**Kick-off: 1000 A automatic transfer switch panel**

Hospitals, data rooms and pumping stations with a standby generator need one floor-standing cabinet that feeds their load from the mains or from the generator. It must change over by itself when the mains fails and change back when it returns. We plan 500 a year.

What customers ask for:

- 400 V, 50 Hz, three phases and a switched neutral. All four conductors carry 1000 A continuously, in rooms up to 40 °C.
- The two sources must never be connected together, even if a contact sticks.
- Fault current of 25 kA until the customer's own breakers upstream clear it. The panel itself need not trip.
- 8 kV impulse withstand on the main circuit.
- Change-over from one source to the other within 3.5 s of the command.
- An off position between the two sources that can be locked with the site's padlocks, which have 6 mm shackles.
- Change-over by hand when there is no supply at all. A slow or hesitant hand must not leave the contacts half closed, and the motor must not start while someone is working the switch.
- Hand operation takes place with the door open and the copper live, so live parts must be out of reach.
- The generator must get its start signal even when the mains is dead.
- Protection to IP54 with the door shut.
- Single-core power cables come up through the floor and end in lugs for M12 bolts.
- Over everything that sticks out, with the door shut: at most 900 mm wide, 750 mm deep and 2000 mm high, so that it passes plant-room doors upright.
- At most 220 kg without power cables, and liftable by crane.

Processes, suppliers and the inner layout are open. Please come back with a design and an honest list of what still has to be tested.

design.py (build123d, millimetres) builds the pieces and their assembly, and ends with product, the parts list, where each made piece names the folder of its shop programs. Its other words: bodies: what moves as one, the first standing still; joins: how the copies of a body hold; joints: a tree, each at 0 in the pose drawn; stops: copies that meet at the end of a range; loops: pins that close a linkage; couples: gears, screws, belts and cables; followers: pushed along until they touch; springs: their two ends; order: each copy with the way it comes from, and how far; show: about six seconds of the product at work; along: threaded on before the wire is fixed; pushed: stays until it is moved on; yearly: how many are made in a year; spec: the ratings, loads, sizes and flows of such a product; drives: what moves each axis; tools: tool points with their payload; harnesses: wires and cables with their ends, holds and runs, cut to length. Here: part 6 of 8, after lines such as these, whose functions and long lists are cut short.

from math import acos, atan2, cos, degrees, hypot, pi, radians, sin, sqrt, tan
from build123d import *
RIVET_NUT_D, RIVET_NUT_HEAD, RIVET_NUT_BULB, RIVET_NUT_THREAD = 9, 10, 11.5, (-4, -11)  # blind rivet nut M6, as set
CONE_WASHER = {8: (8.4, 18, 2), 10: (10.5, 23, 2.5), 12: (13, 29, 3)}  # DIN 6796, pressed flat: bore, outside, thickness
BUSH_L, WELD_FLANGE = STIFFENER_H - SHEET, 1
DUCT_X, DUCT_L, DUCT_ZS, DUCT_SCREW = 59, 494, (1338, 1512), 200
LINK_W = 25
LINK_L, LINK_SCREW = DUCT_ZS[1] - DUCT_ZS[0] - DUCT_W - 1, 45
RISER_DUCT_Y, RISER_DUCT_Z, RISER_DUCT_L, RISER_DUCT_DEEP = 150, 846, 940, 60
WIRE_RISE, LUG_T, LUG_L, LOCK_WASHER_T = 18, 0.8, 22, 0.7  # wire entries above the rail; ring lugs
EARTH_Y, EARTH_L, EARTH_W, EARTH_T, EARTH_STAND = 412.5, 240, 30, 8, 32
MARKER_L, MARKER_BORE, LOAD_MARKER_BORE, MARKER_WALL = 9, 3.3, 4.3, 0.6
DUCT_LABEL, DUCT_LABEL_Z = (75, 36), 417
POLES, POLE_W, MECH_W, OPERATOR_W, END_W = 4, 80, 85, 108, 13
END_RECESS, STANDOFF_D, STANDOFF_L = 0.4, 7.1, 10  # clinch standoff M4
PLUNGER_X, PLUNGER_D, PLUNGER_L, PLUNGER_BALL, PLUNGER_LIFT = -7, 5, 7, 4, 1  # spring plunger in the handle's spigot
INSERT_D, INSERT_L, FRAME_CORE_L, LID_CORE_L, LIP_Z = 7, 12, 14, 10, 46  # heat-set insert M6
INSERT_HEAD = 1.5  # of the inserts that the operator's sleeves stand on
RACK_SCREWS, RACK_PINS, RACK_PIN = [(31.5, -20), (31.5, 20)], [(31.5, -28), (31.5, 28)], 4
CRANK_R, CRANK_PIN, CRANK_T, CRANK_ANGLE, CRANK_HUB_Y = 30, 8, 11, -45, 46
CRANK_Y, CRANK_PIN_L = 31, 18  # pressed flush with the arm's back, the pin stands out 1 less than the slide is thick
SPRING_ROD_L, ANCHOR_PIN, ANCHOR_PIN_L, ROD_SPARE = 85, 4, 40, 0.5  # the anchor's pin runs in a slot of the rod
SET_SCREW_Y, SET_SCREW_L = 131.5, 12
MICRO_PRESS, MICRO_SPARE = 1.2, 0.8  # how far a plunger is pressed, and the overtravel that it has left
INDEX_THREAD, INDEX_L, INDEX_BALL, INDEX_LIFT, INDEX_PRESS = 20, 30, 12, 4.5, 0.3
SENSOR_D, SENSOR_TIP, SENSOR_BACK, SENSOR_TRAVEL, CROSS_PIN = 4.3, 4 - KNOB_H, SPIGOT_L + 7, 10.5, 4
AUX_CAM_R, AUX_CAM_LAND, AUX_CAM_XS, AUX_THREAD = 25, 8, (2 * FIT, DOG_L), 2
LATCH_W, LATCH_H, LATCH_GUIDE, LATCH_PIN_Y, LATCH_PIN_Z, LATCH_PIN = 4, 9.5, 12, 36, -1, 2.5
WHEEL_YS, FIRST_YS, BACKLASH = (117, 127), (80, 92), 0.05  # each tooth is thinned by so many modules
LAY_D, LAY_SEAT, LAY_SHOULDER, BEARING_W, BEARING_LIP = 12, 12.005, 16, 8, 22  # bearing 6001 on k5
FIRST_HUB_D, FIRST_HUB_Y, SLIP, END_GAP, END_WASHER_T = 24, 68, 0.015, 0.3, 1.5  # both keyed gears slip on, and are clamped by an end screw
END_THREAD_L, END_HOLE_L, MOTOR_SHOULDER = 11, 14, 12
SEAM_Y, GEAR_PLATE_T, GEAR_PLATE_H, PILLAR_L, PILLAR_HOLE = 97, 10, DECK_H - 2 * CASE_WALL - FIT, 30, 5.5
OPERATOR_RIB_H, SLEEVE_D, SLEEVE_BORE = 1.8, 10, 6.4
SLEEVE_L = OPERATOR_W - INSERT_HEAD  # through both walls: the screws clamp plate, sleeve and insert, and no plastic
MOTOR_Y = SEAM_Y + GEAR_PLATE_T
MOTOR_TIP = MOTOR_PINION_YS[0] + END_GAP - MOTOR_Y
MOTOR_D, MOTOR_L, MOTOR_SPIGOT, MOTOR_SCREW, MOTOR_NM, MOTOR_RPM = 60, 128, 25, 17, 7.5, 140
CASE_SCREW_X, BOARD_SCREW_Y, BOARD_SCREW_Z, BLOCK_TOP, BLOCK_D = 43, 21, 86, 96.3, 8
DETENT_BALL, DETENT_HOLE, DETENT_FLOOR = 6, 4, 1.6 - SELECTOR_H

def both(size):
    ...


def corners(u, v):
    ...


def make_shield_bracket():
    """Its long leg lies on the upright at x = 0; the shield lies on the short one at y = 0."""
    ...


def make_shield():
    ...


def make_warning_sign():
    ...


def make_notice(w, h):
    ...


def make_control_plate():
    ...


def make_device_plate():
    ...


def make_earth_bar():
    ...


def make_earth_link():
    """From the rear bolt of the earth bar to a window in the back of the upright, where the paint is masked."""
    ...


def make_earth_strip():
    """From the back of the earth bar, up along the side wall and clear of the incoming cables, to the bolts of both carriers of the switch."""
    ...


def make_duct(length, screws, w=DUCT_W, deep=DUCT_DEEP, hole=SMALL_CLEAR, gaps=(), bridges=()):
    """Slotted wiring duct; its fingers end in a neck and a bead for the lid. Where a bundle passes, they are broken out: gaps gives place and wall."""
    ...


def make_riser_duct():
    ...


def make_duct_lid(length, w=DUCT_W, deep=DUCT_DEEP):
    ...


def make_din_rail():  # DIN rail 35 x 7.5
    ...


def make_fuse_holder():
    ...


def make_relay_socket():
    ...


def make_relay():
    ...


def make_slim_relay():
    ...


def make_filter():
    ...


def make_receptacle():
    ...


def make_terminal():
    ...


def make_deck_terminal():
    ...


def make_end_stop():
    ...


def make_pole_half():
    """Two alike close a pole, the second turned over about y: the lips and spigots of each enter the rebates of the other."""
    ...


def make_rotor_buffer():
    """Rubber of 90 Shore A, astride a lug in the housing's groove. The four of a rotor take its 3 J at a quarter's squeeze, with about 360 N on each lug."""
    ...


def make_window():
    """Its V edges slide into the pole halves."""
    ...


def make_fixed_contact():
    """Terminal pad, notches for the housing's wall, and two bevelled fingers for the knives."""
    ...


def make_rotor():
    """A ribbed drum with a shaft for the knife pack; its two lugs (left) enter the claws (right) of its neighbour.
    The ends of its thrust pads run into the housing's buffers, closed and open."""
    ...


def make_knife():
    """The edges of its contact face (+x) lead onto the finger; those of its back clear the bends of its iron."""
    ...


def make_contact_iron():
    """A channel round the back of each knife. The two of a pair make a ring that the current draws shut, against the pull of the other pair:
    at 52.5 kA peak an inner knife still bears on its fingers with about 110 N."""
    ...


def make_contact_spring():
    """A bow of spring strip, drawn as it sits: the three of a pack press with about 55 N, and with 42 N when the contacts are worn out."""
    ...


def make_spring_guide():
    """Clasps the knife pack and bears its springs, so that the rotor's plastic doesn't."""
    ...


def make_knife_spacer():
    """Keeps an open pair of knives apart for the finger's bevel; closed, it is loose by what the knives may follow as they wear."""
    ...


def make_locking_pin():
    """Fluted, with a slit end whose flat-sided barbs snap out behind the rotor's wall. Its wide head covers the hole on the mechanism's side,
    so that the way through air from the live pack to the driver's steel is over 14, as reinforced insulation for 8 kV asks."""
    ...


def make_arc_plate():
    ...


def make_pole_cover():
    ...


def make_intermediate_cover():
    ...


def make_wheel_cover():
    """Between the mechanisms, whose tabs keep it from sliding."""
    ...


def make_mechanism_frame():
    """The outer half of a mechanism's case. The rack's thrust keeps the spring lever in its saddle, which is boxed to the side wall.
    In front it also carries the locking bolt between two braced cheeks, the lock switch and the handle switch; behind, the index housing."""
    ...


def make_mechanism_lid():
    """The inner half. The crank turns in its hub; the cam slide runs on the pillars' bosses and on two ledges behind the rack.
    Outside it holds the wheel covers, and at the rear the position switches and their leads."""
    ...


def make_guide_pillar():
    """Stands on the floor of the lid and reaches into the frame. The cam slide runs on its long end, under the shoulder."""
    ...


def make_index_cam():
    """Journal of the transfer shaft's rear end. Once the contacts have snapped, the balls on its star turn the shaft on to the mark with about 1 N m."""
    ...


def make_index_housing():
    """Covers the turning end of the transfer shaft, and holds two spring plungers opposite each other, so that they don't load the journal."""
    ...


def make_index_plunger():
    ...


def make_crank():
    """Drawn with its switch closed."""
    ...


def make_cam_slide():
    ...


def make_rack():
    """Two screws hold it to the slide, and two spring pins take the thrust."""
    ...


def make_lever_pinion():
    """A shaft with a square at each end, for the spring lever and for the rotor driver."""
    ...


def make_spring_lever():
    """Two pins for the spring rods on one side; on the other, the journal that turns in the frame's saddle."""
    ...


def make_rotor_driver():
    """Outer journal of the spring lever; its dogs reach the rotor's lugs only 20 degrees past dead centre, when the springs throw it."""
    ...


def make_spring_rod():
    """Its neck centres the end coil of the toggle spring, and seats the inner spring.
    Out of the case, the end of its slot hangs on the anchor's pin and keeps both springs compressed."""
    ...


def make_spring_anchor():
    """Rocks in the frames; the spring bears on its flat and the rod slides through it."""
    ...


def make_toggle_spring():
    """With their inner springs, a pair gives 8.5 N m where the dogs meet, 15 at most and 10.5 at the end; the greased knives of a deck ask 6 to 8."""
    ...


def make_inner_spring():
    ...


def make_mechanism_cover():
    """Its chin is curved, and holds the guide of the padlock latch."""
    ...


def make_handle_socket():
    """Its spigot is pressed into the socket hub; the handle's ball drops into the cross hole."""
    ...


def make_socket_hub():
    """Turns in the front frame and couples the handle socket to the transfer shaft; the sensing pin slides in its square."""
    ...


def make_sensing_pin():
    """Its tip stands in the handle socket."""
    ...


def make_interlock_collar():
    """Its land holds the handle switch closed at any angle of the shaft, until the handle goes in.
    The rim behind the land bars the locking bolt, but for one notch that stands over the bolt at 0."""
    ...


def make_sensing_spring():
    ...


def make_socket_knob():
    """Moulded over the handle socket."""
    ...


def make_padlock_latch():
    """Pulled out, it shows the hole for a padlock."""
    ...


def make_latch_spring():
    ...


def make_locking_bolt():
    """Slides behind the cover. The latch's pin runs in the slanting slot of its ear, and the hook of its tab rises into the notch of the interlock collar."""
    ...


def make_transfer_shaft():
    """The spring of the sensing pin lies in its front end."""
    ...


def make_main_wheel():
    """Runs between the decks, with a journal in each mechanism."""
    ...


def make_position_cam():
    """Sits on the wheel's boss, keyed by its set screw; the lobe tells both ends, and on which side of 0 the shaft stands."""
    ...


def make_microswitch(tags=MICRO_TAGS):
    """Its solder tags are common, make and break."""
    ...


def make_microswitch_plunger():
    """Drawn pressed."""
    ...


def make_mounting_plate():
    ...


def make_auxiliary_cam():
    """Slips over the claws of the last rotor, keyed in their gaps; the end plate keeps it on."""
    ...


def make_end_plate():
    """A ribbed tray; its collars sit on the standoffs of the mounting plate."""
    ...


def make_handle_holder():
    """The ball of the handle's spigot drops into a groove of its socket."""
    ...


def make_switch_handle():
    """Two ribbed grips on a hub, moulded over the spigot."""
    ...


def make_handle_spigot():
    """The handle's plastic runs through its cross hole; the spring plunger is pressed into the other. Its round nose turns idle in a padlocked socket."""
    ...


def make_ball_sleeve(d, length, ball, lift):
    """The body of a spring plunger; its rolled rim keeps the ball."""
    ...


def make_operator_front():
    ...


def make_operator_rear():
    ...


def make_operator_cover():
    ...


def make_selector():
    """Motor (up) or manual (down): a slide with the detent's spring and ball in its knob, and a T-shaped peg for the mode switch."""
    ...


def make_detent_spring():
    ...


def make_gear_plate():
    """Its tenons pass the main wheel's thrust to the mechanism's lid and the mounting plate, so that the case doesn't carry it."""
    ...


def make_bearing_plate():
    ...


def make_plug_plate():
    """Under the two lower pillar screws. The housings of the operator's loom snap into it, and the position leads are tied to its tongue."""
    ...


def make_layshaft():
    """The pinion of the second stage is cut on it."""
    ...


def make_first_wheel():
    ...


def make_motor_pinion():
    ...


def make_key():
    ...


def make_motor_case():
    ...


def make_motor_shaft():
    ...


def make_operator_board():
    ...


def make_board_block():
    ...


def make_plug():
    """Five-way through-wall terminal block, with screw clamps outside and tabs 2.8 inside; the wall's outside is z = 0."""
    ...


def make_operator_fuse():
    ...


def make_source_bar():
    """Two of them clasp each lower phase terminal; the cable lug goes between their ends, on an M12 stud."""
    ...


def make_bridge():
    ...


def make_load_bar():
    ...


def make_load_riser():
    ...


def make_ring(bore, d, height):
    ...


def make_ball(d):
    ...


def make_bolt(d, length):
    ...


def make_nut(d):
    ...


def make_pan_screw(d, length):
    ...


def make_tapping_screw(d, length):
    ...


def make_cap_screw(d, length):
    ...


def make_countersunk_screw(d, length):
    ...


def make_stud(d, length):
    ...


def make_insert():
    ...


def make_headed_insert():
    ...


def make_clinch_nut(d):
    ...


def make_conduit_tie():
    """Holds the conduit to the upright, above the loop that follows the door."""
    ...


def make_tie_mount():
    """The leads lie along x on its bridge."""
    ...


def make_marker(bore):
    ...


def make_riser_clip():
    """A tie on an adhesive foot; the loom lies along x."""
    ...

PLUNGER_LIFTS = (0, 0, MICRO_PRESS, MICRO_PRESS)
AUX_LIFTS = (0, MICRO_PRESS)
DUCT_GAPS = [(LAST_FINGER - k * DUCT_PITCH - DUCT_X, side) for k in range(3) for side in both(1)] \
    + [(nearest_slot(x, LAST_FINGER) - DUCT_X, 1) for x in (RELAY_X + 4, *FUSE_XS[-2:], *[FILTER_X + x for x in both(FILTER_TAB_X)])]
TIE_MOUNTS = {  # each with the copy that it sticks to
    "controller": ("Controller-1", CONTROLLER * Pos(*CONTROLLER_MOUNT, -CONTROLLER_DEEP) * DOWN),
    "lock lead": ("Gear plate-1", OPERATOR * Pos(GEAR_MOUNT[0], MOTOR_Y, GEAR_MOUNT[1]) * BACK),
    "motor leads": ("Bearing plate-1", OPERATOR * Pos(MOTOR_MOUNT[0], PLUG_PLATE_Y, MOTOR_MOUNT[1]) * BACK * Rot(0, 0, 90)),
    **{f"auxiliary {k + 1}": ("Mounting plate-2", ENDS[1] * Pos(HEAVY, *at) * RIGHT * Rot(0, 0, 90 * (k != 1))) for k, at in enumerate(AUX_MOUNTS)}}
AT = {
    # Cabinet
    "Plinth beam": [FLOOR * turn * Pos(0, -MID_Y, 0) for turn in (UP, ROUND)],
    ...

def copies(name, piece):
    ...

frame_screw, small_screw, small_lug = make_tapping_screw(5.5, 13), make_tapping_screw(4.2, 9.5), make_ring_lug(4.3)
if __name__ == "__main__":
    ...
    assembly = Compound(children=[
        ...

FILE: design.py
        *copies("Cable rail washer", make_ring(6.4, 18, 1.6)),  # Cable rail washer
        *copies("Cable rail screw", make_pan_screw(6, 20)),  # Cable rail screw
        *copies("Earth bar", make_earth_bar()),  # Earth bar
        *copies("Earth spacer", make_ring(8.4, 18, EARTH_STAND)),  # Earth spacer
        *copies("Earth bar washer", make_ring(*CONE_WASHER[8])),  # Earth bar washer
        *copies("Earth bar bolt", make_bolt(8, 60)),  # Earth bar bolt
        *copies("Earth bar nut", make_nut(8)),  # Earth bar nut
        *copies("Earth link", make_earth_link()),  # Earth link
        *copies("Link bolt washer", make_ring(*CONE_WASHER[10])),  # Link bolt washer
        *copies("Link bolt", make_bolt(10, 25)),  # Link bolt
        *copies("Link washer", make_ring(10.2, 22, 1.6)),  # Link washer
        *copies("Link nut", make_nut(10)),  # Link nut
        *copies("Earth strip", make_earth_strip()),  # Earth strip
        *copies("Strip washer", make_ring(*CONE_WASHER[8])),  # Strip washer
        *copies("Strip bolt", make_bolt(8, 30)),  # Strip bolt
        *copies("Strip nut", make_nut(8)),  # Strip nut
        *copies("Earth stud washer", make_ring(*CONE_WASHER[10])),  # Earth stud washer

        *copies("Earth stud", make_bolt(10, 45)),  # Earth stud
        *copies("Earth stud nut", make_nut(10)),  # Earth stud nut
        *copies("Earth wire lug", small_lug),  # Earth wire lug
        *copies("Earth wire lock washer", make_ring(4.3, 8, LOCK_WASHER_T)),  # Earth wire lock washer
        *copies("Earth wire screw", make_pan_screw(4, 8)),  # Earth wire screw
        *copies("Shield bracket", make_shield_bracket()),  # Shield bracket
        *copies("Bracket nut", make_clinch_nut(6)),  # Bracket nut
        *copies("Bracket screw", frame_screw),  # Bracket screw
        *copies("Shield", make_shield()),  # Shield
        *copies("Shield washer", make_ring(6.4, 12, 1.6)),  # Shield washer
        *copies("Shield screw", make_bolt(6, 16)),  # Shield screw
        *copies("Warning sign", make_warning_sign()),  # Warning sign
        *copies("Control plate", make_control_plate()),  # Control plate
        *copies("Control plate screw", frame_screw),  # Control plate screw
        *copies("Plate notice", make_notice(95, 66)),  # Plate notice
        *copies("Device plate", make_device_plate()),  # Device plate
        *copies("Device nut", make_clinch_nut(4)),  # Device nut
        *copies("Device plate screw", frame_screw),  # Device plate screw
        *copies("DIN rail", make_din_rail()),  # DIN rail
        *copies("DIN rail screw", make_pan_screw(4, 6)),  # DIN rail screw
        *copies("Duct", make_duct(DUCT_L, both(DUCT_SCREW), gaps=DUCT_GAPS)),  # Duct
        *copies("Duct lid", make_duct_lid(DUCT_L)),  # Duct lid
        *copies("Link duct", make_duct(LINK_L, both(LINK_SCREW), LINK_W)),  # Link duct
        *copies("Link duct lid", make_duct_lid(LINK_L, LINK_W)),  # Link duct lid
        *copies("Duct screw", make_pan_screw(4, 6)),  # Duct screw
        *copies("Riser duct", make_riser_duct()),  # Riser duct
        *copies("Riser duct lid", make_duct_lid(RISER_DUCT_L, deep=RISER_DUCT_DEEP)),  # Riser duct lid
        *copies("Duct label", make_notice(*DUCT_LABEL)),  # Duct label
        *copies("Riser duct screw", frame_screw),  # Riser duct screw
        *copies("Fuse holder", make_fuse_holder()),  # Fuse holder
        *copies("Relay socket", make_relay_socket()),  # Relay socket
        *copies("Supply relay", make_relay()),  # Supply relay
        *copies("Start relay", make_slim_relay()),  # Start relay
        *copies("Supply filter", make_filter()),  # Supply filter
        *copies("Yellow receptacle", make_receptacle()),  # Yellow receptacle
        *copies("Red receptacle", make_receptacle()),  # Red receptacle
        *copies("Terminal", make_terminal()),  # Terminal
        *copies("Deck terminal", make_deck_terminal()),  # Deck terminal
        *copies("End stop", make_end_stop()),  # End stop
        *copies("Pole half", make_pole_half()),  # Pole half
        *copies("Rotor buffer", make_rotor_buffer()),  # Rotor buffer
        *copies("Window", make_window()),  # Window
        *copies("Fixed contact", make_fixed_contact()),  # Fixed contact
        *copies("Arc plate", make_arc_plate()),  # Arc plate
        *copies("Rotor", make_rotor()),  # Rotor
        *copies("Spring guide", make_spring_guide()),  # Spring guide
        *copies("Knife", make_knife()),  # Knife
        *copies("Knife spacer", make_knife_spacer()),  # Knife spacer
        *copies("Contact iron", make_contact_iron()),  # Contact iron
        *copies("Contact spring", make_contact_spring()),  # Contact spring
        *copies("Locking pin", make_locking_pin()),  # Locking pin
        *copies("Pole cover", make_pole_cover()),  # Pole cover
        *copies("Intermediate cover", make_intermediate_cover()),  # Intermediate cover
        *copies("Pole stud", make_stud(6, 340)),  # Pole stud
        *copies("Stud nut", make_nut(6)),  # Stud nut
        *copies("Mechanism frame", make_mechanism_frame()),  # Mechanism frame
        *copies("Mechanism lid", make_mechanism_lid()),  # Mechanism lid
        *copies("Wheel cover", make_wheel_cover()),  # Wheel cover
        *copies("Index cam", make_index_cam()),  # Index cam
        *copies("Index housing", make_index_housing()),  # Index housing
        *copies("Index screw", make_tapping_screw(4.2, 25)),  # Index screw
        *copies("Index plunger", make_index_plunger()),  # Index plunger
        *copies("Index ball", make_ball(INDEX_BALL)),  # Index ball
        *copies("Frame insert", make_insert()),  # Frame insert
        *copies("Operator insert", make_headed_insert()),  # Operator insert
        *copies("Crank", make_crank()),  # Crank
        *copies("Crank pin", make_ring(0, CRANK_PIN, CRANK_PIN_L)),  # Crank pin
        *copies("Cam slide", make_cam_slide()),  # Cam slide
        *copies("Rack", make_rack()),  # Rack
        *copies("Rack screw", make_countersunk_screw(4, 14)),  # Rack screw
        *copies("Rack pin", make_ring(2.4, RACK_PIN, 14)),  # Rack pin
        *copies("Guide pillar", make_guide_pillar()),  # Guide pillar
        *copies("Spring lever", make_spring_lever()),  # Spring lever
        *copies("Lever pinion", make_lever_pinion()),  # Lever pinion
        *copies("Rotor driver", make_rotor_driver()),  # Rotor driver
        *copies("Spring anchor", make_spring_anchor()),  # Spring anchor
        *copies("Anchor pin", make_ring(2.4, ANCHOR_PIN, ANCHOR_PIN_L)),  # Anchor pin
        *copies("Toggle spring", make_toggle_spring()),  # Toggle spring
        *copies("Inner spring", make_inner_spring()),  # Inner spring
        *copies("Spring rod", make_spring_rod()),  # Spring rod
        *copies("Rear case screw", make_cap_screw(5, 110)),  # Rear case screw
        *copies("Front case screw", make_cap_screw(5, 120)),  # Front case screw
        *copies("Case nut", make_nut(5)),  # Case nut
        *copies("Mechanism cover", make_mechanism_cover()),  # Mechanism cover
        *copies("Padlock latch", make_padlock_latch()),  # Padlock latch
        *copies("Latch spring", make_latch_spring()),  # Latch spring
        *copies("Latch pin", make_ring(0, LATCH_PIN, 16)),  # Latch pin
        *copies("Locking bolt", make_locking_bolt()),  # Locking bolt
        *copies("Lock switch", make_microswitch()),  # Lock switch
        *copies("Lock plunger", make_microswitch_plunger()),  # Lock plunger
        *copies("Lock switch screw", make_tapping_screw(2.2, 13)),  # Lock switch screw
        *copies("Handle socket", make_handle_socket()),  # Handle socket
        *copies("Socket knob", make_socket_knob()),  # Socket knob
        *copies("Socket hub", make_socket_hub()),  # Socket hub
        *copies("Sensing pin", make_sensing_pin()),  # Sensing pin
        *copies("Interlock collar", make_interlock_collar()),  # Interlock collar
        *copies("Cross pin", make_ring(0, CROSS_PIN, 36)),  # Cross pin
        *copies("Sensing spring", make_sensing_spring()),  # Sensing spring
        *copies("Handle switch", make_microswitch()),  # Handle switch
        *copies("Handle plunger", make_microswitch_plunger()),  # Handle plunger
        *copies("Handle switch screw", make_tapping_screw(2.2, 13)),  # Handle switch screw
        *copies("Transfer shaft", make_transfer_shaft()),  # Transfer shaft
        *copies("Main wheel", make_main_wheel()),  # Main wheel
        *copies("Position cam", make_position_cam()),  # Position cam
        *copies("Wheel set screw", make_stud(5, SET_SCREW_L)),  # Wheel set screw
        *copies("Position switch", make_microswitch()),  # Position switch
        *copies("Switch plunger", make_microswitch_plunger()),  # Switch plunger
        *copies("Position switch screw", make_tapping_screw(2.2, 13)),  # Position switch screw
        *copies("Mounting plate", make_mounting_plate()),  # Mounting plate
        *copies("Plate standoff", make_ring(4, STANDOFF_D, STANDOFF_L)),  # Plate standoff
        *copies("Auxiliary cam", make_auxiliary_cam()),  # Auxiliary cam
        *copies("Auxiliary switch", make_microswitch()),  # Auxiliary switch
        *copies("Auxiliary plunger", make_microswitch_plunger()),  # Auxiliary plunger
        *copies("Auxiliary switch screw", make_pan_screw(AUX_THREAD, 8)),  # Auxiliary switch screw
        *copies("End plate", make_end_plate()),  # End plate
        *copies("End plate screw", make_pan_screw(4, 12)),  # End plate screw
        *copies("Holder screw", make_pan_screw(4, 16)),  # Holder screw
        *copies("Holder washer", make_ring(4.3, 9, 0.8)),  # Holder washer
        *copies("Holder nut", make_nut(4)),  # Holder nut
        *copies("Handle holder", make_handle_holder()),  # Handle holder
        *copies("Switch handle", make_switch_handle()),  # Switch handle
        *copies("Handle spigot", make_handle_spigot()),  # Handle spigot
        *copies("Catch sleeve", make_ball_sleeve(PLUNGER_D, PLUNGER_L, PLUNGER_BALL, PLUNGER_LIFT)),  # Catch sleeve
        *copies("Catch ball", make_ball(PLUNGER_BALL)),  # Catch ball
        *copies("Switch washer", make_ring(10.5, 20, 2)),  # Switch washer
        *copies("Switch bolt", make_bolt(10, 20)),  # Switch bolt
        *copies("Switch nut", make_nut(10)),  # Switch nut
        *copies("Operator front case", make_operator_front()),  # Operator front case
        *copies("Operator rear case", make_operator_rear()),  # Operator rear case
        *copies("Operator cover", make_operator_cover()),  # Operator cover
        *copies("Operator screw", make_cap_screw(6, 120)),  # Operator screw
        *copies("Front case sleeve", make_ring(SLEEVE_BORE, SLEEVE_D, SLEEVE_L)),  # Front case sleeve
        *copies("Rear case sleeve", make_ring(SLEEVE_BORE, SLEEVE_D, SLEEVE_L)),  # Rear case sleeve
        *copies("Selector", make_selector()),  # Selector
        *copies("Detent spring", make_detent_spring()),  # Detent spring
        *copies("Detent ball", make_ball(DETENT_BALL)),  # Detent ball
        *copies("Gear plate", make_gear_plate()),  # Gear plate
        *copies("Gear plate screw", make_pan_screw(3, 10)),  # Gear plate screw
        *copies("Bearing plate", make_bearing_plate()),  # Bearing plate
        *copies("Pillar", make_ring(5.3, 12, PILLAR_L)),  # Pillar
        *copies("Plug plate", make_plug_plate()),  # Plug plate
        *copies("Pillar screw", make_cap_screw(5, 50)),  # Pillar screw
        *copies("Bearing outer ring", make_ring(17.3, 28, 8)),  # Bearing outer ring
        *copies("Bearing inner ring", make_ring(12, 17.1, 8)),  # Bearing inner ring
        *copies("Layshaft", make_layshaft()),  # Layshaft
        *copies("First wheel", make_first_wheel()),  # First wheel
        *copies("Wheel key", make_key()),  # Wheel key
        *copies("Wheel spacer", make_ring(12.2, LAY_SHOULDER, MOTOR_Y - BEARING_W - FIRST_YS[1])),  # Wheel spacer
        *copies("End washer", make_ring(4.3, 16, END_WASHER_T)),  # End washer
        *copies("End screw", make_pan_screw(4, 10)),  # End screw
        *copies("Motor case", make_motor_case()),  # Motor case
        *copies("Motor shaft", make_motor_shaft()),  # Motor shaft
        *copies("Motor pinion", make_motor_pinion()),  # Motor pinion
        *copies("Motor screw", make_cap_screw(4, 16)),  # Motor screw
        *copies("Operator board", make_operator_board()),  # Operator board
        *copies("Mode switch", make_microswitch(tags=())),  # Mode switch
        *copies("Mode plunger", make_microswitch_plunger()),  # Mode plunger
        *copies("Board block", make_board_block()),  # Board block
        *copies("Board screw", make_pan_screw(3, 10)),  # Board screw
        *copies("Block screw", make_pan_screw(3, 10)),  # Block screw
        *copies("Operator plug", make_plug()),  # Operator plug
        *copies("Operator fuse", make_operator_fuse()),  # Operator fuse
        *copies("Source bar", make_source_bar()),  # Source bar
        *copies("Bridge", make_bridge()),  # Bridge
        *copies("Load bar", make_load_bar()),  # Load bar
        *copies("Load riser", make_load_riser()),  # Load riser
        *copies("Bar washer", make_ring(*CONE_WASHER[12])),  # Bar washer
        *copies("Bar bolt", make_bolt(12, 50)),  # Bar bolt
        *copies("Bar nut", make_nut(12)),  # Bar nut
        *copies("Load tap lug", small_lug),  # Load tap lug
        *copies("Source tap lug", small_lug),  # Source tap lug
        *copies("Tap screw", make_pan_screw(4, 6)),  # Tap screw
        *copies("Wire marker", make_marker(MARKER_BORE)),  # Wire marker
        *copies("Load marker", make_marker(LOAD_MARKER_BORE)),  # Load marker
        *copies("Tie mount", make_tie_mount()),  # Tie mount
        *copies("Riser clip", make_riser_clip()),  # Riser clip
        *copies("Conduit tie", make_conduit_tie()),  # Conduit tie
        *copies("Conduit screw", frame_screw),  # Conduit screw
        *copies("Clip screw", small_screw),  # Clip screw
    ])


# ---------------------------------------------------------------- Pieces
STEEL, MILD, C45, GALVANISED = "steel DC01", "mild steel S235", "steel C45", "galvanised steel DX51D"
FREE_CUTTING, ALLOY, CAST_STEEL, ACETAL = "free-cutting steel 11SMnPb30", "alloy steel 42CrMo4", "cast steel", "acetal (POM)"
COPPER, BRASS, ALUMINIUM, NYLON = "copper ETP", "brass C360", "aluminium 6061-T6", "PA6-GF30 V0"
STRUCTURAL, CASE_STEEL = "structural steel S355", "case-hardening steel 16MnCr5"
GREY, ZINC, BLACKENED = "#cbcac4 paint", "zinc steel", "blackened steel"
DARK, IVORY, DUCT_GREY, WHITE = "#696c6d plastic", "#dcdcd6 plastic", "#a3a29e plastic", "#e6e4dc plastic"
VENT_GREY, FOAM = "#cfcfc9 plastic", "#303030 plastic"
BLACK, YELLOW, RED, BLUE = "#1b1b1c plastic", "#eec411 plastic", "#c8262b plastic", "#3577bd plastic"
LOCK_UNIT = "locking T-handle with plate, spindle 8"
STOP_UNIT = "emergency stop button 22 mm, 230 V 6 A"
MICRO_UNIT = "subminiature microswitch 250 V 5 A"
MODE_UNIT = "subminiature microswitch 250 V 5 A with angled pins"
CATCH_UNIT = "smooth spring plunger 5 x 7 with ball 4, 6 to 14 N"
INDEX_UNIT = "spring plunger M20 x 30 with ball 12, heavy spring 115 to 240 N, with thread lock"
MOTOR_UNIT = "DC planetary gear motor 200 V 110 W short duty, 140 rpm, 7.5 N m, with two-way freewheel"


def made(material, finish, **more):
    return {"material": material, "finish": finish, **more}


def bought(name, material, finish, grams, *threads):
    return {"bought": name, "material": material, "finish": finish, "grams": grams, **({"threads": list(threads)} if threads else {})}


def thread(male, d, pitch, start, end, axis=2, at=(0, 0, 0)):
    ends = [[place if k == axis else at[k] for k in range(3)] for place in (start, end)]
    return {"male": male, "d": d, "pitch": pitch, "from": ends[0], "to": ends[1]}


MADE = {
    "Plinth beam": made(STEEL, "#3c3f41 paint"),
    "Plinth side": made(STEEL, "#3c3f41 paint"),
    "Hinge upright": made(STEEL, GREY),
    "Lock upright": made(STEEL, GREY),
    "Upright": made(STEEL, GREY),
    "Width rail": made(STEEL, GREY),
    "Depth rail": made(STEEL, GREY),
    "Lifting block": made(MILD, GREY),
    "Floor plate": made(GALVANISED, ZINC),
    "Gland plate": made(ALUMINIUM, "aluminium"),
    "Side panel": made(STEEL, GREY),
    "Back panel": made(STEEL, GREY),
    "Roof": made(STEEL, GREY),
    "Hinge body": made("zinc", ZINC),
    "Keeper": made(ALUMINIUM, GREY),
    "Keeper roller": made(BRASS, "brass"),
    "Door": made(STEEL, GREY),
    "Hinge leaf": made(STEEL, GREY),
    "Stay bracket": made(STEEL, GREY),
    "Door stay": made(STEEL, ZINC),
    "Door stiffener": made(GALVANISED, ZINC),
    "Door rail": made(GALVANISED, ZINC),
    "Lock crank": made(MILD, ZINC),
    "Lock rod": made(STRUCTURAL, ZINC),
    "Side rail": made(GALVANISED, ZINC),
    "Light rail": made(GALVANISED, ZINC),
    "Carrier": made(GALVANISED, ZINC),
    "Rail angle": made(GALVANISED, ZINC),
    "Cable rail": made(ALUMINIUM, "aluminium"),
    "Earth bar": made(COPPER, "copper"),
    "Earth link": made(COPPER, "copper"),
    "Earth strip": made(COPPER, "copper"),
    "Shield bracket": made(GALVANISED, ZINC),
    "Shield": made("PC", "clear"),
    "Control plate": made(GALVANISED, ZINC),
    "Device plate": made(GALVANISED, ZINC),
    "Pole half": made("BMC", IVORY),
    "Rotor buffer": made("rubber NBR", "black rubber"),
    "Window": made("PC V0", "clear"),
    "Fixed contact": made(COPPER, "silver"),
    "Arc plate": made(STEEL, ZINC),
    "Rotor": made(NYLON, "#45474a plastic"),
    "Spring guide": made("stainless steel 430", "stainless steel"),
    "Knife": made(COPPER, "silver"),
    "Contact iron": made(STEEL, ZINC),
    "Contact spring": made("stainless spring steel 301", "stainless steel", flexible=True),
    "Locking pin": made(NYLON, BLACK),
    "Pole cover": made("PC V0", DARK),
    "Intermediate cover": made("PC V0", DARK),
    "Mechanism frame": made(NYLON, IVORY),
    "Mechanism lid": made(NYLON, IVORY),
    "Wheel cover": made("PC V0", DARK),
    "Index cam": made(CASE_STEEL, BLACKENED),
    "Index housing": made(ALUMINIUM, "aluminium"),
    "Crank": made(CAST_STEEL, ZINC),
    "Cam slide": made(ALLOY, BLACKENED),
    "Rack": made(ALLOY, BLACKENED),
    "Guide pillar": made(FREE_CUTTING, ZINC),
    "Spring lever": made(C45, BLACKENED),
    "Lever pinion": made(ALLOY, BLACKENED),
    "Rotor driver": made(CAST_STEEL, ZINC),
    "Spring anchor": made(FREE_CUTTING, ZINC),
    "Toggle spring": made("spring steel", BLACKENED),
    "Inner spring": made("spring steel", BLACKENED),
    "Spring rod": made("zinc", ZINC),
    "Mechanism cover": made("PC V0", DARK),
    "Padlock latch": made(CAST_STEEL, ZINC),
    "Latch spring": made("stainless steel 304", "stainless steel"),
    "Locking bolt": made(C45, ZINC),
    "Handle socket": made(ALLOY, ZINC),
    "Socket knob": made("PC V0", DARK),
    "Socket hub": made(ALLOY, ZINC),
    "Sensing pin": made(FREE_CUTTING, ZINC),
    "Interlock collar": made(FREE_CUTTING, ZINC),
    "Sensing spring": made("stainless steel 304", "stainless steel"),
    "Transfer shaft": made(ALLOY, ZINC),
    "Main wheel": made(ALLOY, BLACKENED),
    "Position cam": made(ACETAL, WHITE),
    "Auxiliary cam": made(ACETAL, WHITE),
    "Mounting plate": made(GALVANISED, ZINC),
    "End plate": made("PC V0", DARK),
    "Handle holder": made(NYLON, BLACK),
    "Switch handle": made(NYLON, BLACK),
    "Handle spigot": made(ALLOY, ZINC),
    "Operator front case": made("PC V0", DARK),
    "Operator rear case": made("PC V0", DARK),
    "Operator cover": made("PC V0", "#55585b plastic"),
    "Selector": made(ACETAL, WHITE),
    "Detent spring": made("stainless steel 304", "stainless steel"),
    "Gear plate": made(ALUMINIUM, "aluminium"),
    "Bearing plate": made(ALUMINIUM, "aluminium"),
    "Plug plate": made(GALVANISED, ZINC),
    "Layshaft": made(ALLOY, BLACKENED),
    "First wheel": made(ALLOY, BLACKENED),
    "Motor pinion": made(ALLOY, BLACKENED),
    "Operator board": made("FR4", "#1d6b3a plastic"),
    "Source bar": made(COPPER, "copper"),
    "Bridge": made(COPPER, "copper"),
    "Load bar": made(COPPER, "copper"),
    "Load riser": made(COPPER, "copper"),
}

STANDARD = {
    "BALL 6": ["Detent ball"],
    "BEARING 6001": ["Bearing outer ring", "Bearing inner ring"],
    "CLINCH M4": ["Device nut"],
    "CLINCH M6": ["Angle nut", "Bracket nut", "Plate earth nut"],
    "INSERT M6x12": ["Frame insert"],
    "ISO10642 M4x14": ["Rack screw"],
    "ISO2338 2.5x16": ["Latch pin"],
    "ISO2338 4x36": ["Cross pin"],
    "ISO2338 5x10": ["Lock pin"],
    "ISO4017 M10x20": ["Switch bolt"],
    "ISO4017 M10x25": ["Link bolt"],
    "ISO4017 M10x45": ["Earth stud"],
    "ISO4017 M12x25": ["Base bolt"],
    "ISO4017 M12x50": ["Bar bolt"],
    "ISO4017 M6x16": ["Shield screw"],
    "ISO4017 M8x25": ["Carrier bolt"],
    "ISO4017 M8x30": ["Strip bolt"],
    "ISO4017 M8x60": ["Earth bar bolt"],
    "ISO4026 M5x12": ["Wheel set screw"],
    "ISO4032 M10": ["Earth stud nut", "Switch nut", "Link nut"],
    "ISO4032 M12": ["Base nut", "Bar nut"],
    "ISO4032 M4": ["Holder nut"],
    "ISO4032 M5": ["Case nut"],
    "ISO4032 M6": ["Door earth nut", "Stud nut"],
    "ISO4032 M8": ["Earth bar nut", "Carrier nut", "Strip nut"],
    "ISO4762 M4x16": ["Motor screw"],
    "ISO4762 M5x110": ["Rear case screw"],
    "ISO4762 M5x120": ["Front case screw"],
    "ISO4762 M5x50": ["Pillar screw"],
    "ISO4762 M6x120": ["Operator screw"],
    "ISO7045 M2x8": ["Auxiliary switch screw"],
    "ISO7045 M3x10": ["Gear plate screw", "Board screw", "Block screw"],
    "ISO7045 M4x10": ["End screw"],
    "ISO7045 M4x12": ["End plate screw"],
    "ISO7045 M4x16": ["Holder screw"],
    "ISO7045 M4x6": ["Tap screw", "DIN rail screw", "Duct screw"],
    "ISO7045 M4x8": ["Earth wire screw"],
    "ISO7045 M5x10": ["Stiffener screw", "Lock crank screw"],
    "ISO7045 M6x16": ["Frame earth screw"],
    "ISO7045 M6x20": ["Cable rail screw"],
    "ISO7089 M10": ["Switch washer"],
    "ISO7089 M12": ["Base washer"],
    "ISO7089 M4": ["Holder washer"],
    "ISO7089 M6": ["Shield washer"],
    "ISO7380 M6x20": ["Gutter screw"],
    "ROD M6x340": ["Pole stud"],
    "STANDOFF M4x10": ["Plate standoff"],
    "TAPPING 2.2x13": ["Position switch screw", "Lock switch screw", "Handle switch screw"],
    "TAPPING 4.2x25": ["Index screw"],
    "TAPPING 4.2x9.5": ["Lock screw", "Door duct screw", "Clip screw"],
    "TAPPING 5.5x13": ["Plinth screw", "Side screw", "Rail screw", "Floor earth screw", "Angle screw",
                       "Bracket screw", "Control plate screw", "Device plate screw", "Riser duct screw", "Conduit screw", "Stay eye screw"],
    "TAPPING 5.5x16": ["Floor screw"],
    "TAPPING 5.5x22": ["Stay screw"],
    "TAPPING 5.5x38": ["Back screw"],
}

BOUGHT = {
    "Gland gasket": bought("self-adhesive EPDM foam gasket 12 x 3, 1320 long", "foam", FOAM, 7),
    "Side gasket": bought("self-adhesive EPDM foam gasket 20 x 3 and 12 x 3", "foam", FOAM, 34),
    "Roof gasket": bought("self-adhesive EPDM foam gasket 32 x 3 and 12 x 3", "foam", FOAM, 28),
    "Floor washer": bought("spacer washer 12 x 6 x 2", MILD, ZINC, 1.3),
    "Side washer": bought("spacer washer 12 x 6 x 2", MILD, ZINC, 1.3),
    "Roof washer": bought("bonded washer M12, 24 x 2, steel with a lip of EPDM", MILD, ZINC, 5),
    "Eye washer": bought("serrated lock washer DIN 6798 A M12", "spring steel", ZINC, 1.7),
    **{f"{name} lock washer": bought("serrated lock washer DIN 6798 A M6", "spring steel", ZINC, 0.4) for name in ("Floor", "Side", "Back", "Earth")},
    "Vent": bought("snap-in filter vent 150 x 150, IP54", "ABS V0", VENT_GREY, 65),
    "Filter mat": bought("filter mat G3, 113 x 113 x 12", "felt", "#8d8d8a plastic", 4),
    "Vent louvre": bought("louvre for filter vent 150 x 150", "ABS V0", VENT_GREY, 80),
    "Hinge pin": bought("round-head hinge pin 5 x 68, knurled under the head", MILD, ZINC, 11),
    **{name: {**bought("knurled blind rivet nut M6, small countersunk head", MILD, ZINC, 3, thread(False, 6, 1, *RIVET_NUT_THREAD)), "set": True}
       for name in ("Gutter nut", "Frame earth nut")},
    "Back spacer": bought("spacer sleeve 12 x 6 x 25", "PA6", BLACK, 3),
    "Stay spacer": bought("spacer sleeve 18 x 6 x 8", MILD, ZINC, 14),
    "Stay sleeve": bought("spacer sleeve 10 x 6 x 3", BRASS, "nickel", 1.3),
    "Stay washer": bought("wide washer ISO 7093 M6", MILD, ZINC, 3),
    "Seal": bought("self-adhesive EPDM foam gasket 12 x 8, 4430 long", "foam", FOAM, 103),
    "Lifting eye": bought("eye bolt DIN 580 M12", MILD, ZINC, 180, thread(True, 12, 1.75, 0, -20.5)),
    "Roller pin": bought("round-head grooved pin ISO 8746 4 x 14", MILD, ZINC, 2),
    "Weld bush": bought("tapped weld bush M5, 10 x 13.5", MILD, GREY, 6, thread(False, 5, 0.8, BUSH_L, 2)),
    "Lock plate": bought(LOCK_UNIT, "zinc", "black paint", 120),
    "Door handle": bought(LOCK_UNIT, "zinc", "black paint", 130, thread(False, 5, 0.8, 14, 2, 1)),
    "Rod screw": bought("low-head shoulder screw M5, shoulder 6 x 5.4", MILD, ZINC, 4, thread(True, 5, 0.8, 0, -7)),
    "Controller": bought("transfer controller 144 x 144, 230 V 5 W from either source, senses 2 x 400 V, with interlocked dual supply output 230 V 4 A",
                         "PC V0", "#2b2e31 plastic", 680),
    "Stop switch": bought(STOP_UNIT, "PA6", YELLOW, 45, thread(True, 22, 1.5, 0, -12)),
    "Stop button": bought(STOP_UNIT, "PA6", RED, 15),
    "Stop nut": bought("fixing ring M22 x 1.5", "PA6", BLACK, 2, thread(False, 22, 1.5, 0, 6)),
    "Door duct": bought("slotted wiring duct 60 x 40, 340 long", "PVC", DUCT_GREY, 80),
    "Door duct lid": bought("duct lid 60, 340 long", "PVC", DUCT_GREY, 50),
    "Door notice": bought("self-adhesive label 105 x 160", "PVC", YELLOW, 5),
    "Rating plate": bought("self-adhesive label 105 x 38", "PVC", WHITE, 1),
    "Door earth stud": bought("weld stud M6 x 16", MILD, "copper", 4, thread(True, 6, 1, 0, 15)),
    "Earth lug": bought("insulated ring lug M6, 6 mm2", "copper", YELLOW, 2),
    "Plate earth lug": bought("insulated ring lug M6, 1.5 to 2.5 mm2", "copper", BLUE, 1.5),
    "Earth label": bought("self-adhesive label, round 16", "PVC", YELLOW, 0.1),
    **{f"{name} washer": bought("conical washer DIN 6796 M8", "spring steel", ZINC, 3.1) for name in ("Carrier", "Earth bar", "Strip")},
    **{f"{name} washer": bought("conical washer DIN 6796 M10", "spring steel", ZINC, 6.5) for name in ("Earth stud", "Link bolt")},
    "Cable rail washer": bought("wide washer ISO 7093 M6", MILD, ZINC, 3),
    "Earth spacer": bought("spacer sleeve 18 x 8.4 x 32", BRASS, "brass", 54),
    "Link washer": bought("toothed contact washer M10, 22 x 1.6", "spring steel", ZINC, 3.7),
    "Earth wire lug": bought("insulated ring lug M4, 1.5 to 2.5 mm2", "copper", RED, 1),
    "Earth wire lock washer": bought("serrated lock washer DIN 6798 A M4", "spring steel", ZINC, 0.2),
    "Warning sign": bought("self-adhesive warning triangle 88", "PVC", YELLOW, 1),
    "Plate notice": bought("self-adhesive label 95 x 66", "PVC", YELLOW, 2),
    "Duct label": bought("self-adhesive label 75 x 36", "PVC", WHITE, 1),
    "DIN rail": bought("slotted DIN rail 35 x 7.5, 464 long", GALVANISED, ZINC, 150),
    "Duct": bought("slotted wiring duct 40 x 80, 494 long", "PVC", DUCT_GREY, 145),
    "Duct lid": bought("duct lid 40, 494 long", "PVC", DUCT_GREY, 55),
    "Link duct": bought("slotted wiring duct 25 x 80, 133 long", "PVC", DUCT_GREY, 35),
    "Link duct lid": bought("duct lid 25, 133 long", "PVC", DUCT_GREY, 10),
    "Riser duct": bought("slotted wiring duct 40 x 60, 940 long", "PVC", DUCT_GREY, 230),
    "Riser duct lid": bought("duct lid 40, 940 long", "PVC", DUCT_GREY, 105),
    "Fuse holder": bought("modular fuse holder 690 V with fuse 10x38 gG 4 A", "PA6-GF30 V0", WHITE, 60),
    "Relay socket": bought("relay socket for DIN rail, 15.8 wide, screw clamps for 2 x 1.5 mm2", "PA6", BLUE, 40),
    "Supply relay": bought("plug-in relay 230 V, two change-over contacts 8 A", "PC", "#b9bcbc plastic", 20),
    "Start relay": bought("relay module 230 V 6 A, 6.2 wide", "PA6", WHITE, 35),
    "Supply filter": bought("mains filter 250 V 3 A with 6.3 tabs, for DIN rail", "PA6", WHITE, 60),
    "Yellow receptacle": bought("insulated receptacle 6.3, 3 to 6 mm2", "brass C260", YELLOW, 2),
    "Red receptacle": bought("insulated receptacle 6.3, 1.5 mm2", "brass C260", RED, 2),
    "Terminal": bought("terminal block 6 mm2, 800 V", "PA6", DUCT_GREY, 14),
    "Deck terminal": bought("two-tier terminal block 4 mm2, 500 V", "PA6", DUCT_GREY, 18),
    "End stop": bought("end stop for DIN rail", "PA6", BLACK, 8),
    "Knife spacer": bought("spacer sleeve 10 x 6.4 x 8.5", BRASS, "brass", 3.3),
    "Crank pin": bought("hardened dowel pin ISO 8734 8 x 18", "bearing steel 100Cr6", "steel", 7),
    "Rack pin": bought("spring pin ISO 8752 4 x 14", "spring steel", BLACKENED, 0.9),
    "Anchor pin": bought("spring pin ISO 8752 4 x 40", "spring steel", BLACKENED, 2.5),
    "Operator insert": bought("headed heat-set insert M6 x 12, head 10 x 1.5", BRASS, "brass", 1.7, thread(False, 6, 1, INSERT_HEAD, -INSERT_L)),
    "Index plunger": bought(INDEX_UNIT, FREE_CUTTING, BLACKENED, 45, thread(True, INDEX_THREAD, 2.5, -INDEX_L, 0)),
    "Index ball": bought(INDEX_UNIT, "bearing steel 100Cr6", "steel", 7),
    "Position switch": bought(MICRO_UNIT, "PBT-GF30", BLACK, 2),
    "Switch plunger": bought(MICRO_UNIT, ACETAL, RED, 0.1),
    "Lock switch": bought(MICRO_UNIT, "PBT-GF30", BLACK, 2),
    "Lock plunger": bought(MICRO_UNIT, ACETAL, RED, 0.1),
    "Handle switch": bought(MICRO_UNIT, "PBT-GF30", BLACK, 2),
    "Handle plunger": bought(MICRO_UNIT, ACETAL, RED, 0.1),
    "Auxiliary switch": bought(MICRO_UNIT, "PBT-GF30", BLACK, 2),
    "Auxiliary plunger": bought(MICRO_UNIT, ACETAL, RED, 0.1),
    "Mode switch": bought(MODE_UNIT, "PBT-GF30", BLACK, 2),
    "Mode plunger": bought(MODE_UNIT, ACETAL, RED, 0.1),
    "Catch sleeve": bought(CATCH_UNIT, "stainless steel 303", "stainless steel", 0.6),
    "Catch ball": bought(CATCH_UNIT, "stainless steel 420", "stainless steel", 0.3),
    "Pillar": bought("spacer sleeve 12 x 5.3 x 30", MILD, ZINC, 21),
    "Front case sleeve": bought("spacer tube 10 x 6.4, cut to 106.5", MILD, ZINC, 39),
    "Rear case sleeve": bought("spacer tube 10 x 6.4, cut to 106.5", MILD, ZINC, 39),
    "Wheel key": bought("parallel key DIN 6885 A 4 x 4 x 20", C45, "steel", 2.4),
    "Wheel spacer": bought("spacer sleeve 16 x 12.2 x 7", MILD, ZINC, 4.6),
    "End washer": bought("wide washer 16 x 4.3 x 1.5", MILD, ZINC, 2.2),

    "Motor case": bought(MOTOR_UNIT, MILD, "black paint", 1750, *[thread(False, 4, 0.7, 0, 10, 1, (x, 0, z)) for x, z in corners(MOTOR_SCREW, MOTOR_SCREW)]),
    "Motor shaft": bought(MOTOR_UNIT, C45, "steel", 30, thread(False, 4, 0.7, MOTOR_TIP, MOTOR_TIP + END_THREAD_L, 1)),
    "Board block": bought("board mounting block M3, 10 x 8 x 14", BRASS, "nickel", 8,
                          thread(False, 3, 0.5, *both(BLOCK_D / 2), 1), thread(False, 3, 0.5, BLOCK_TOP - BOARD_SCREW_Z, 3)),
    "Operator plug": bought("through-wall terminal block, five ways at 5.08 with tabs 2.8, 320 V", "PA6", "#86c97f plastic", 12),
    "Operator fuse": bought("snap-in panel fuse holder with fuse 5x20 T 2 A", "PA6", BLACK, 8),
    "Bar washer": bought("conical washer DIN 6796 M12", C45, ZINC, 12),
    "Load tap lug": bought("insulated ring lug M4, 4 mm2", "copper", YELLOW, 1),
    "Source tap lug": bought("insulated ring lug M4, 1.5 to 2.5 mm2", "copper", BLUE, 1),
    "Wire marker": bought("wire marker tag, sleeve 3.3 x 9", "PVC", WHITE, 0.1),
    "Load marker": bought("wire marker tag, sleeve 4.3 x 9", "PVC", WHITE, 0.1),
    "Tie mount": bought("self-adhesive cable tie mount 13 x 13", "PA6", BLACK, 0.3),
    "Riser clip": bought("cable tie 4.8 x 200 with self-adhesive foot 19 x 19, cut off", "PA6", BLACK, 1.2),
    "Conduit tie": bought("cable tie 4.8 x 200 with screw eyelet, cut off", "PA6", BLACK, 1.5),
    "Conduit clip": bought("cable tie 4.8 x 200 with screw foot, cut off", "PA6", BLACK, 1.5),
}


def every(*names):
    return [f"{name}-{k + 1}" for name in names for k in range(len(AT[name]))]


def some(name, *numbers):
    return [f"{name}-{k}" for k in numbers]


def share(k, units, *names):
    """The copies that belong to unit k of so many alike."""
    return [copy for name in names for copy in every(name)[k * len(AT[name]) // units:(k + 1) * len(AT[name]) // units]]


def place_of(copy):
    name, _, number = copy.rpartition("-")
    return AT[name][int(number) - 1]


def point(place, x=0, y=0, z=0):
    return [round(v, 4) for v in (place * Pos(x, y, z)).position]


def way(place, x=0, y=0, z=0):
    return [round(v, 6) for v in (place * Pos(x, y, z)).position - place.position]


def joined(kind, hosts, *names):
    """Joins the copies of each name to the copies of hosts, shared out evenly."""
    return [[copy, host, kind] for k, host in enumerate(every(hosts)) for copy in share(k, len(AT[hosts]), *names)]


# ---------------------------------------------------------------- Bodies, joins and joints
DECKS, POSITIONS = ("I", "II"), ("I", "side I", "side II", "II")
UPRIGHTS = every("Hinge upright", "Lock upright", "Upright")  # right and left in front, then behind
INTERLOCKS = {"Mode": "Selector-1", "Lock": "Locking bolt-1", "Handle": "Interlock collar-1"}  # each switch, and what works it
TOGGLES = [(deck, f"{deck} {letter}") for deck in DECKS for letter in "ab"]
GASKETS = {"Gland plate": "Gland gasket", "Side panel": "Side gasket", "Roof": "Roof gasket"}
X, Y, Z = [1, 0, 0], [0, 1, 0], [0, 0, 1]
NX, NY, NZ = [-1, 0, 0], [0, -1, 0], [0, 0, -1]

BODIES = {
    "frame": [],
    "door": every("Door", "Hinge leaf", "Stay bracket", "Weld bush", "Door stiffener", "Door rail", "Stiffener screw", "Lock plate", "Lock screw", "Rod screw",
                  "Controller", "Stop switch", "Stop nut", "Door duct", "Door duct lid", "Door duct screw", "Door notice", "Rating plate",
                  "Door earth stud", "Door earth nut")
            + ["Conduit clip-1", "Clip screw-1", "Tie mount-1", "Seal-1", "Earth label-2", "Earth lug-2", "Earth lock washer-2",
               "Stay sleeve-1", "Stay washer-1", "Stay eye screw-1"],
    "door stay": every("Door stay"),
    "door handle": every("Door handle", "Lock crank", "Lock pin", "Lock crank screw"),
    "lock rod": every("Lock rod"),
    "stop button": every("Stop button"),
    **{f"roller {k}": [copy] for k, copy in enumerate(every("Keeper roller"), 1)},
    "transfer shaft": every("Transfer shaft", "Main wheel", "Position cam", "Wheel set screw", "Crank", "Crank pin", "Handle socket", "Socket knob",
                            "Socket hub", "Sensing spring", "Index cam"),
    **{f"index ball {k}": [copy] for k, copy in enumerate(every("Index ball"), 1)},
    "sensing pin": every("Sensing pin", "Interlock collar", "Cross pin"),
    "handle plunger": every("Handle plunger"),
    "layshaft": every("Layshaft", "First wheel", "Wheel key", "Wheel spacer", "Bearing inner ring") + share(0, 2, "End washer", "End screw"),
    "motor shaft": every("Motor shaft", "Motor pinion") + share(1, 2, "End washer", "End screw"),
    "selector": every("Selector", "Detent spring"),
    "detent ball": every("Detent ball"),
    "mode plunger": every("Mode plunger"),
    "padlock latch": every("Padlock latch", "Latch pin"),
    "locking bolt": every("Locking bolt"),
    "lock plunger": every("Lock plunger"),
    "switch handle": every("Switch handle", "Handle spigot", "Catch sleeve"),
    "catch ball": every("Catch ball"),
    **{f"plunger {position}": [f"Switch plunger-{k}"] for k, position in enumerate(POSITIONS, 1)},
    **{f"slide {deck}": share(k, 2, "Cam slide", "Rack", "Rack screw", "Rack pin") for k, deck in enumerate(DECKS)},
    **{f"lever {deck}": share(k, 2, "Spring lever", "Lever pinion", "Rotor driver") for k, deck in enumerate(DECKS)},
    **{f"rotors {deck}": share(k, 2, "Rotor", "Spring guide", "Knife", "Knife spacer", "Contact iron", "Contact spring", "Locking pin", "Auxiliary cam")
       for k, deck in enumerate(DECKS)},
    **{f"auxiliary plunger {deck}": share(k, 2, "Auxiliary plunger") for k, deck in enumerate(DECKS)},
    **{f"anchor {name}": [f"Spring anchor-{k}", f"Anchor pin-{k}"] for k, (_, name) in enumerate(TOGGLES, 1)},
    **{f"spring rod {name}": [f"Spring rod-{k}", f"Toggle spring-{k}", f"Inner spring-{k}"] for k, (_, name) in enumerate(TOGGLES, 1)},
}

JOINS = [
    # MIG seams of the frame; stud and projection welds on the door
    *[[f"Width rail-{rail}", post, "weld"] for rails, posts in (((1, 3), UPRIGHTS[:2]), ((2, 4), UPRIGHTS[2:])) for rail in rails for post in posts],
    *[[f"Depth rail-{rail}", post, "weld"] for rails, posts in (((1, 3), UPRIGHTS[::2]), ((2, 4), UPRIGHTS[1::2])) for rail in rails for post in posts],
    *[[f"Lifting block-{k}", member, "weld"] for k, post, rail in zip((3, 1, 4, 2), UPRIGHTS, (3, 4, 3, 4)) for member in (post, f"Depth rail-{rail}")],
    *[["Door-1", copy, "weld"] for copy in every("Hinge leaf", "Stay bracket", "Weld bush", "Door earth stud")],
    ["Seal-1", "Door-1", "glue"], ["Seal-2", "Back panel-1", "glue"],
    *joined("glue", "Door", "Door notice", "Rating plate"),
    ["Earth label-1", "Hinge upright-1", "glue"], ["Earth label-2", "Door-1", "glue"],
    *joined("glue", "Shield", "Warning sign"),
    *joined("glue", "Control plate", "Plate notice"),
    *joined("glue", "Riser duct lid", "Duct label"),
    *[[mount, host, "glue"] for mount, (host, _) in zip(every("Tie mount"), TIE_MOUNTS.values())], *joined("glue", "Riser duct", "Riser clip"),
    *[join for panel, seal in GASKETS.items() for join in joined("glue", panel, seal)],
    *joined("snap", "Side panel", "Vent"),
    *joined("snap", "Vent", "Vent louvre"),
    *joined("snap", "Door", "Controller"),
    *[join for duct in ("Duct", "Link duct", "Riser duct", "Door duct") for join in joined("snap", duct, f"{duct} lid")],
    *joined("snap", "DIN rail", "Fuse holder", "Relay socket", "Start relay", "Supply filter", "Terminal", "Deck terminal", "End stop"),
    *[[f"Pole cover-{k + 1}", f"Pole half-{2 * (POLES + k) + side}", "snap"] for k in range(POLES) for side in (1, 2)],
    *joined("snap", "Operator front case", "Operator cover", "Operator plug", "Operator fuse"),
    *joined("snap", "Rotor", "Locking pin"),
    *joined("press", "Mounting plate", "Plate standoff"),
    *joined("press", "Device plate", "Device nut"),
    *joined("press", "Rail angle", "Angle nut"),
    *joined("press", "Shield bracket", "Bracket nut"),
    *joined("press", "Control plate", "Plate earth nut"),
    *[[nut, post, "stake"] for k, post in enumerate(UPRIGHTS[:2]) for nut in share(k, 2, "Gutter nut")],
    *joined("stake", "Hinge upright", "Frame earth nut"),
    *[[insert, f"Mechanism {'frame' if n < 2 else 'lid'}-{k + 1}", "press"] for k in range(2) for n, insert in enumerate(share(k, 2, "Frame insert"))],
    *joined("press", "Mechanism frame", "Operator insert"),
    *joined("press", "Spring anchor", "Anchor pin"),
    *joined("press", "Relay socket", "Supply relay"),
    *joined("press", "Supply filter", "Yellow receptacle", "Red receptacle"),
    *joined("press", "Hinge body", "Hinge pin"),
    *joined("press", "Keeper", "Roller pin"),
    *joined("press", "Lock crank", "Lock pin"),
    *joined("press", "Crank", "Crank pin"),
    *joined("press", "Rack", "Rack pin"),
    *joined("press", "Lever pinion", "Spring lever", "Rotor driver"),
    *joined("press", "Socket hub", "Handle socket"),
    *joined("press", "Cross pin", "Sensing pin", "Interlock collar"),
    *joined("overmould", "Handle socket", "Socket knob"),
    *joined("press", "Main wheel", "Position cam"),
    *joined("press", "Padlock latch", "Latch pin"),
    *joined("overmould", "Handle spigot", "Switch handle"),
    *joined("press", "Handle spigot", "Catch sleeve"),
    *joined("solder", "Operator board", "Mode switch"),
    *joined("press", "Layshaft", "Bearing inner ring"),
    ["Bearing outer ring-1", "Gear plate-1", "press"],
]


def joint(kind, body, on, at, axis, span=None, **more):
    return {"name": body, "type": kind, "on": on, "moves": body, "at": at, "axis": axis, **({"range": span} if span else {}), **more}


PRESSED = [-MICRO_SPARE, MICRO_PRESS]
PLUNGER_RANGES = {position: [end - lift for end in PRESSED] for position, lift in zip(POSITIONS, PLUNGER_LIFTS)}
AUX_RANGES = [[end - lift for end in PRESSED] for lift in AUX_LIFTS]
INDEX_RANGE = [INDEX_PRESS - INDEX_LIFT, INDEX_PRESS]
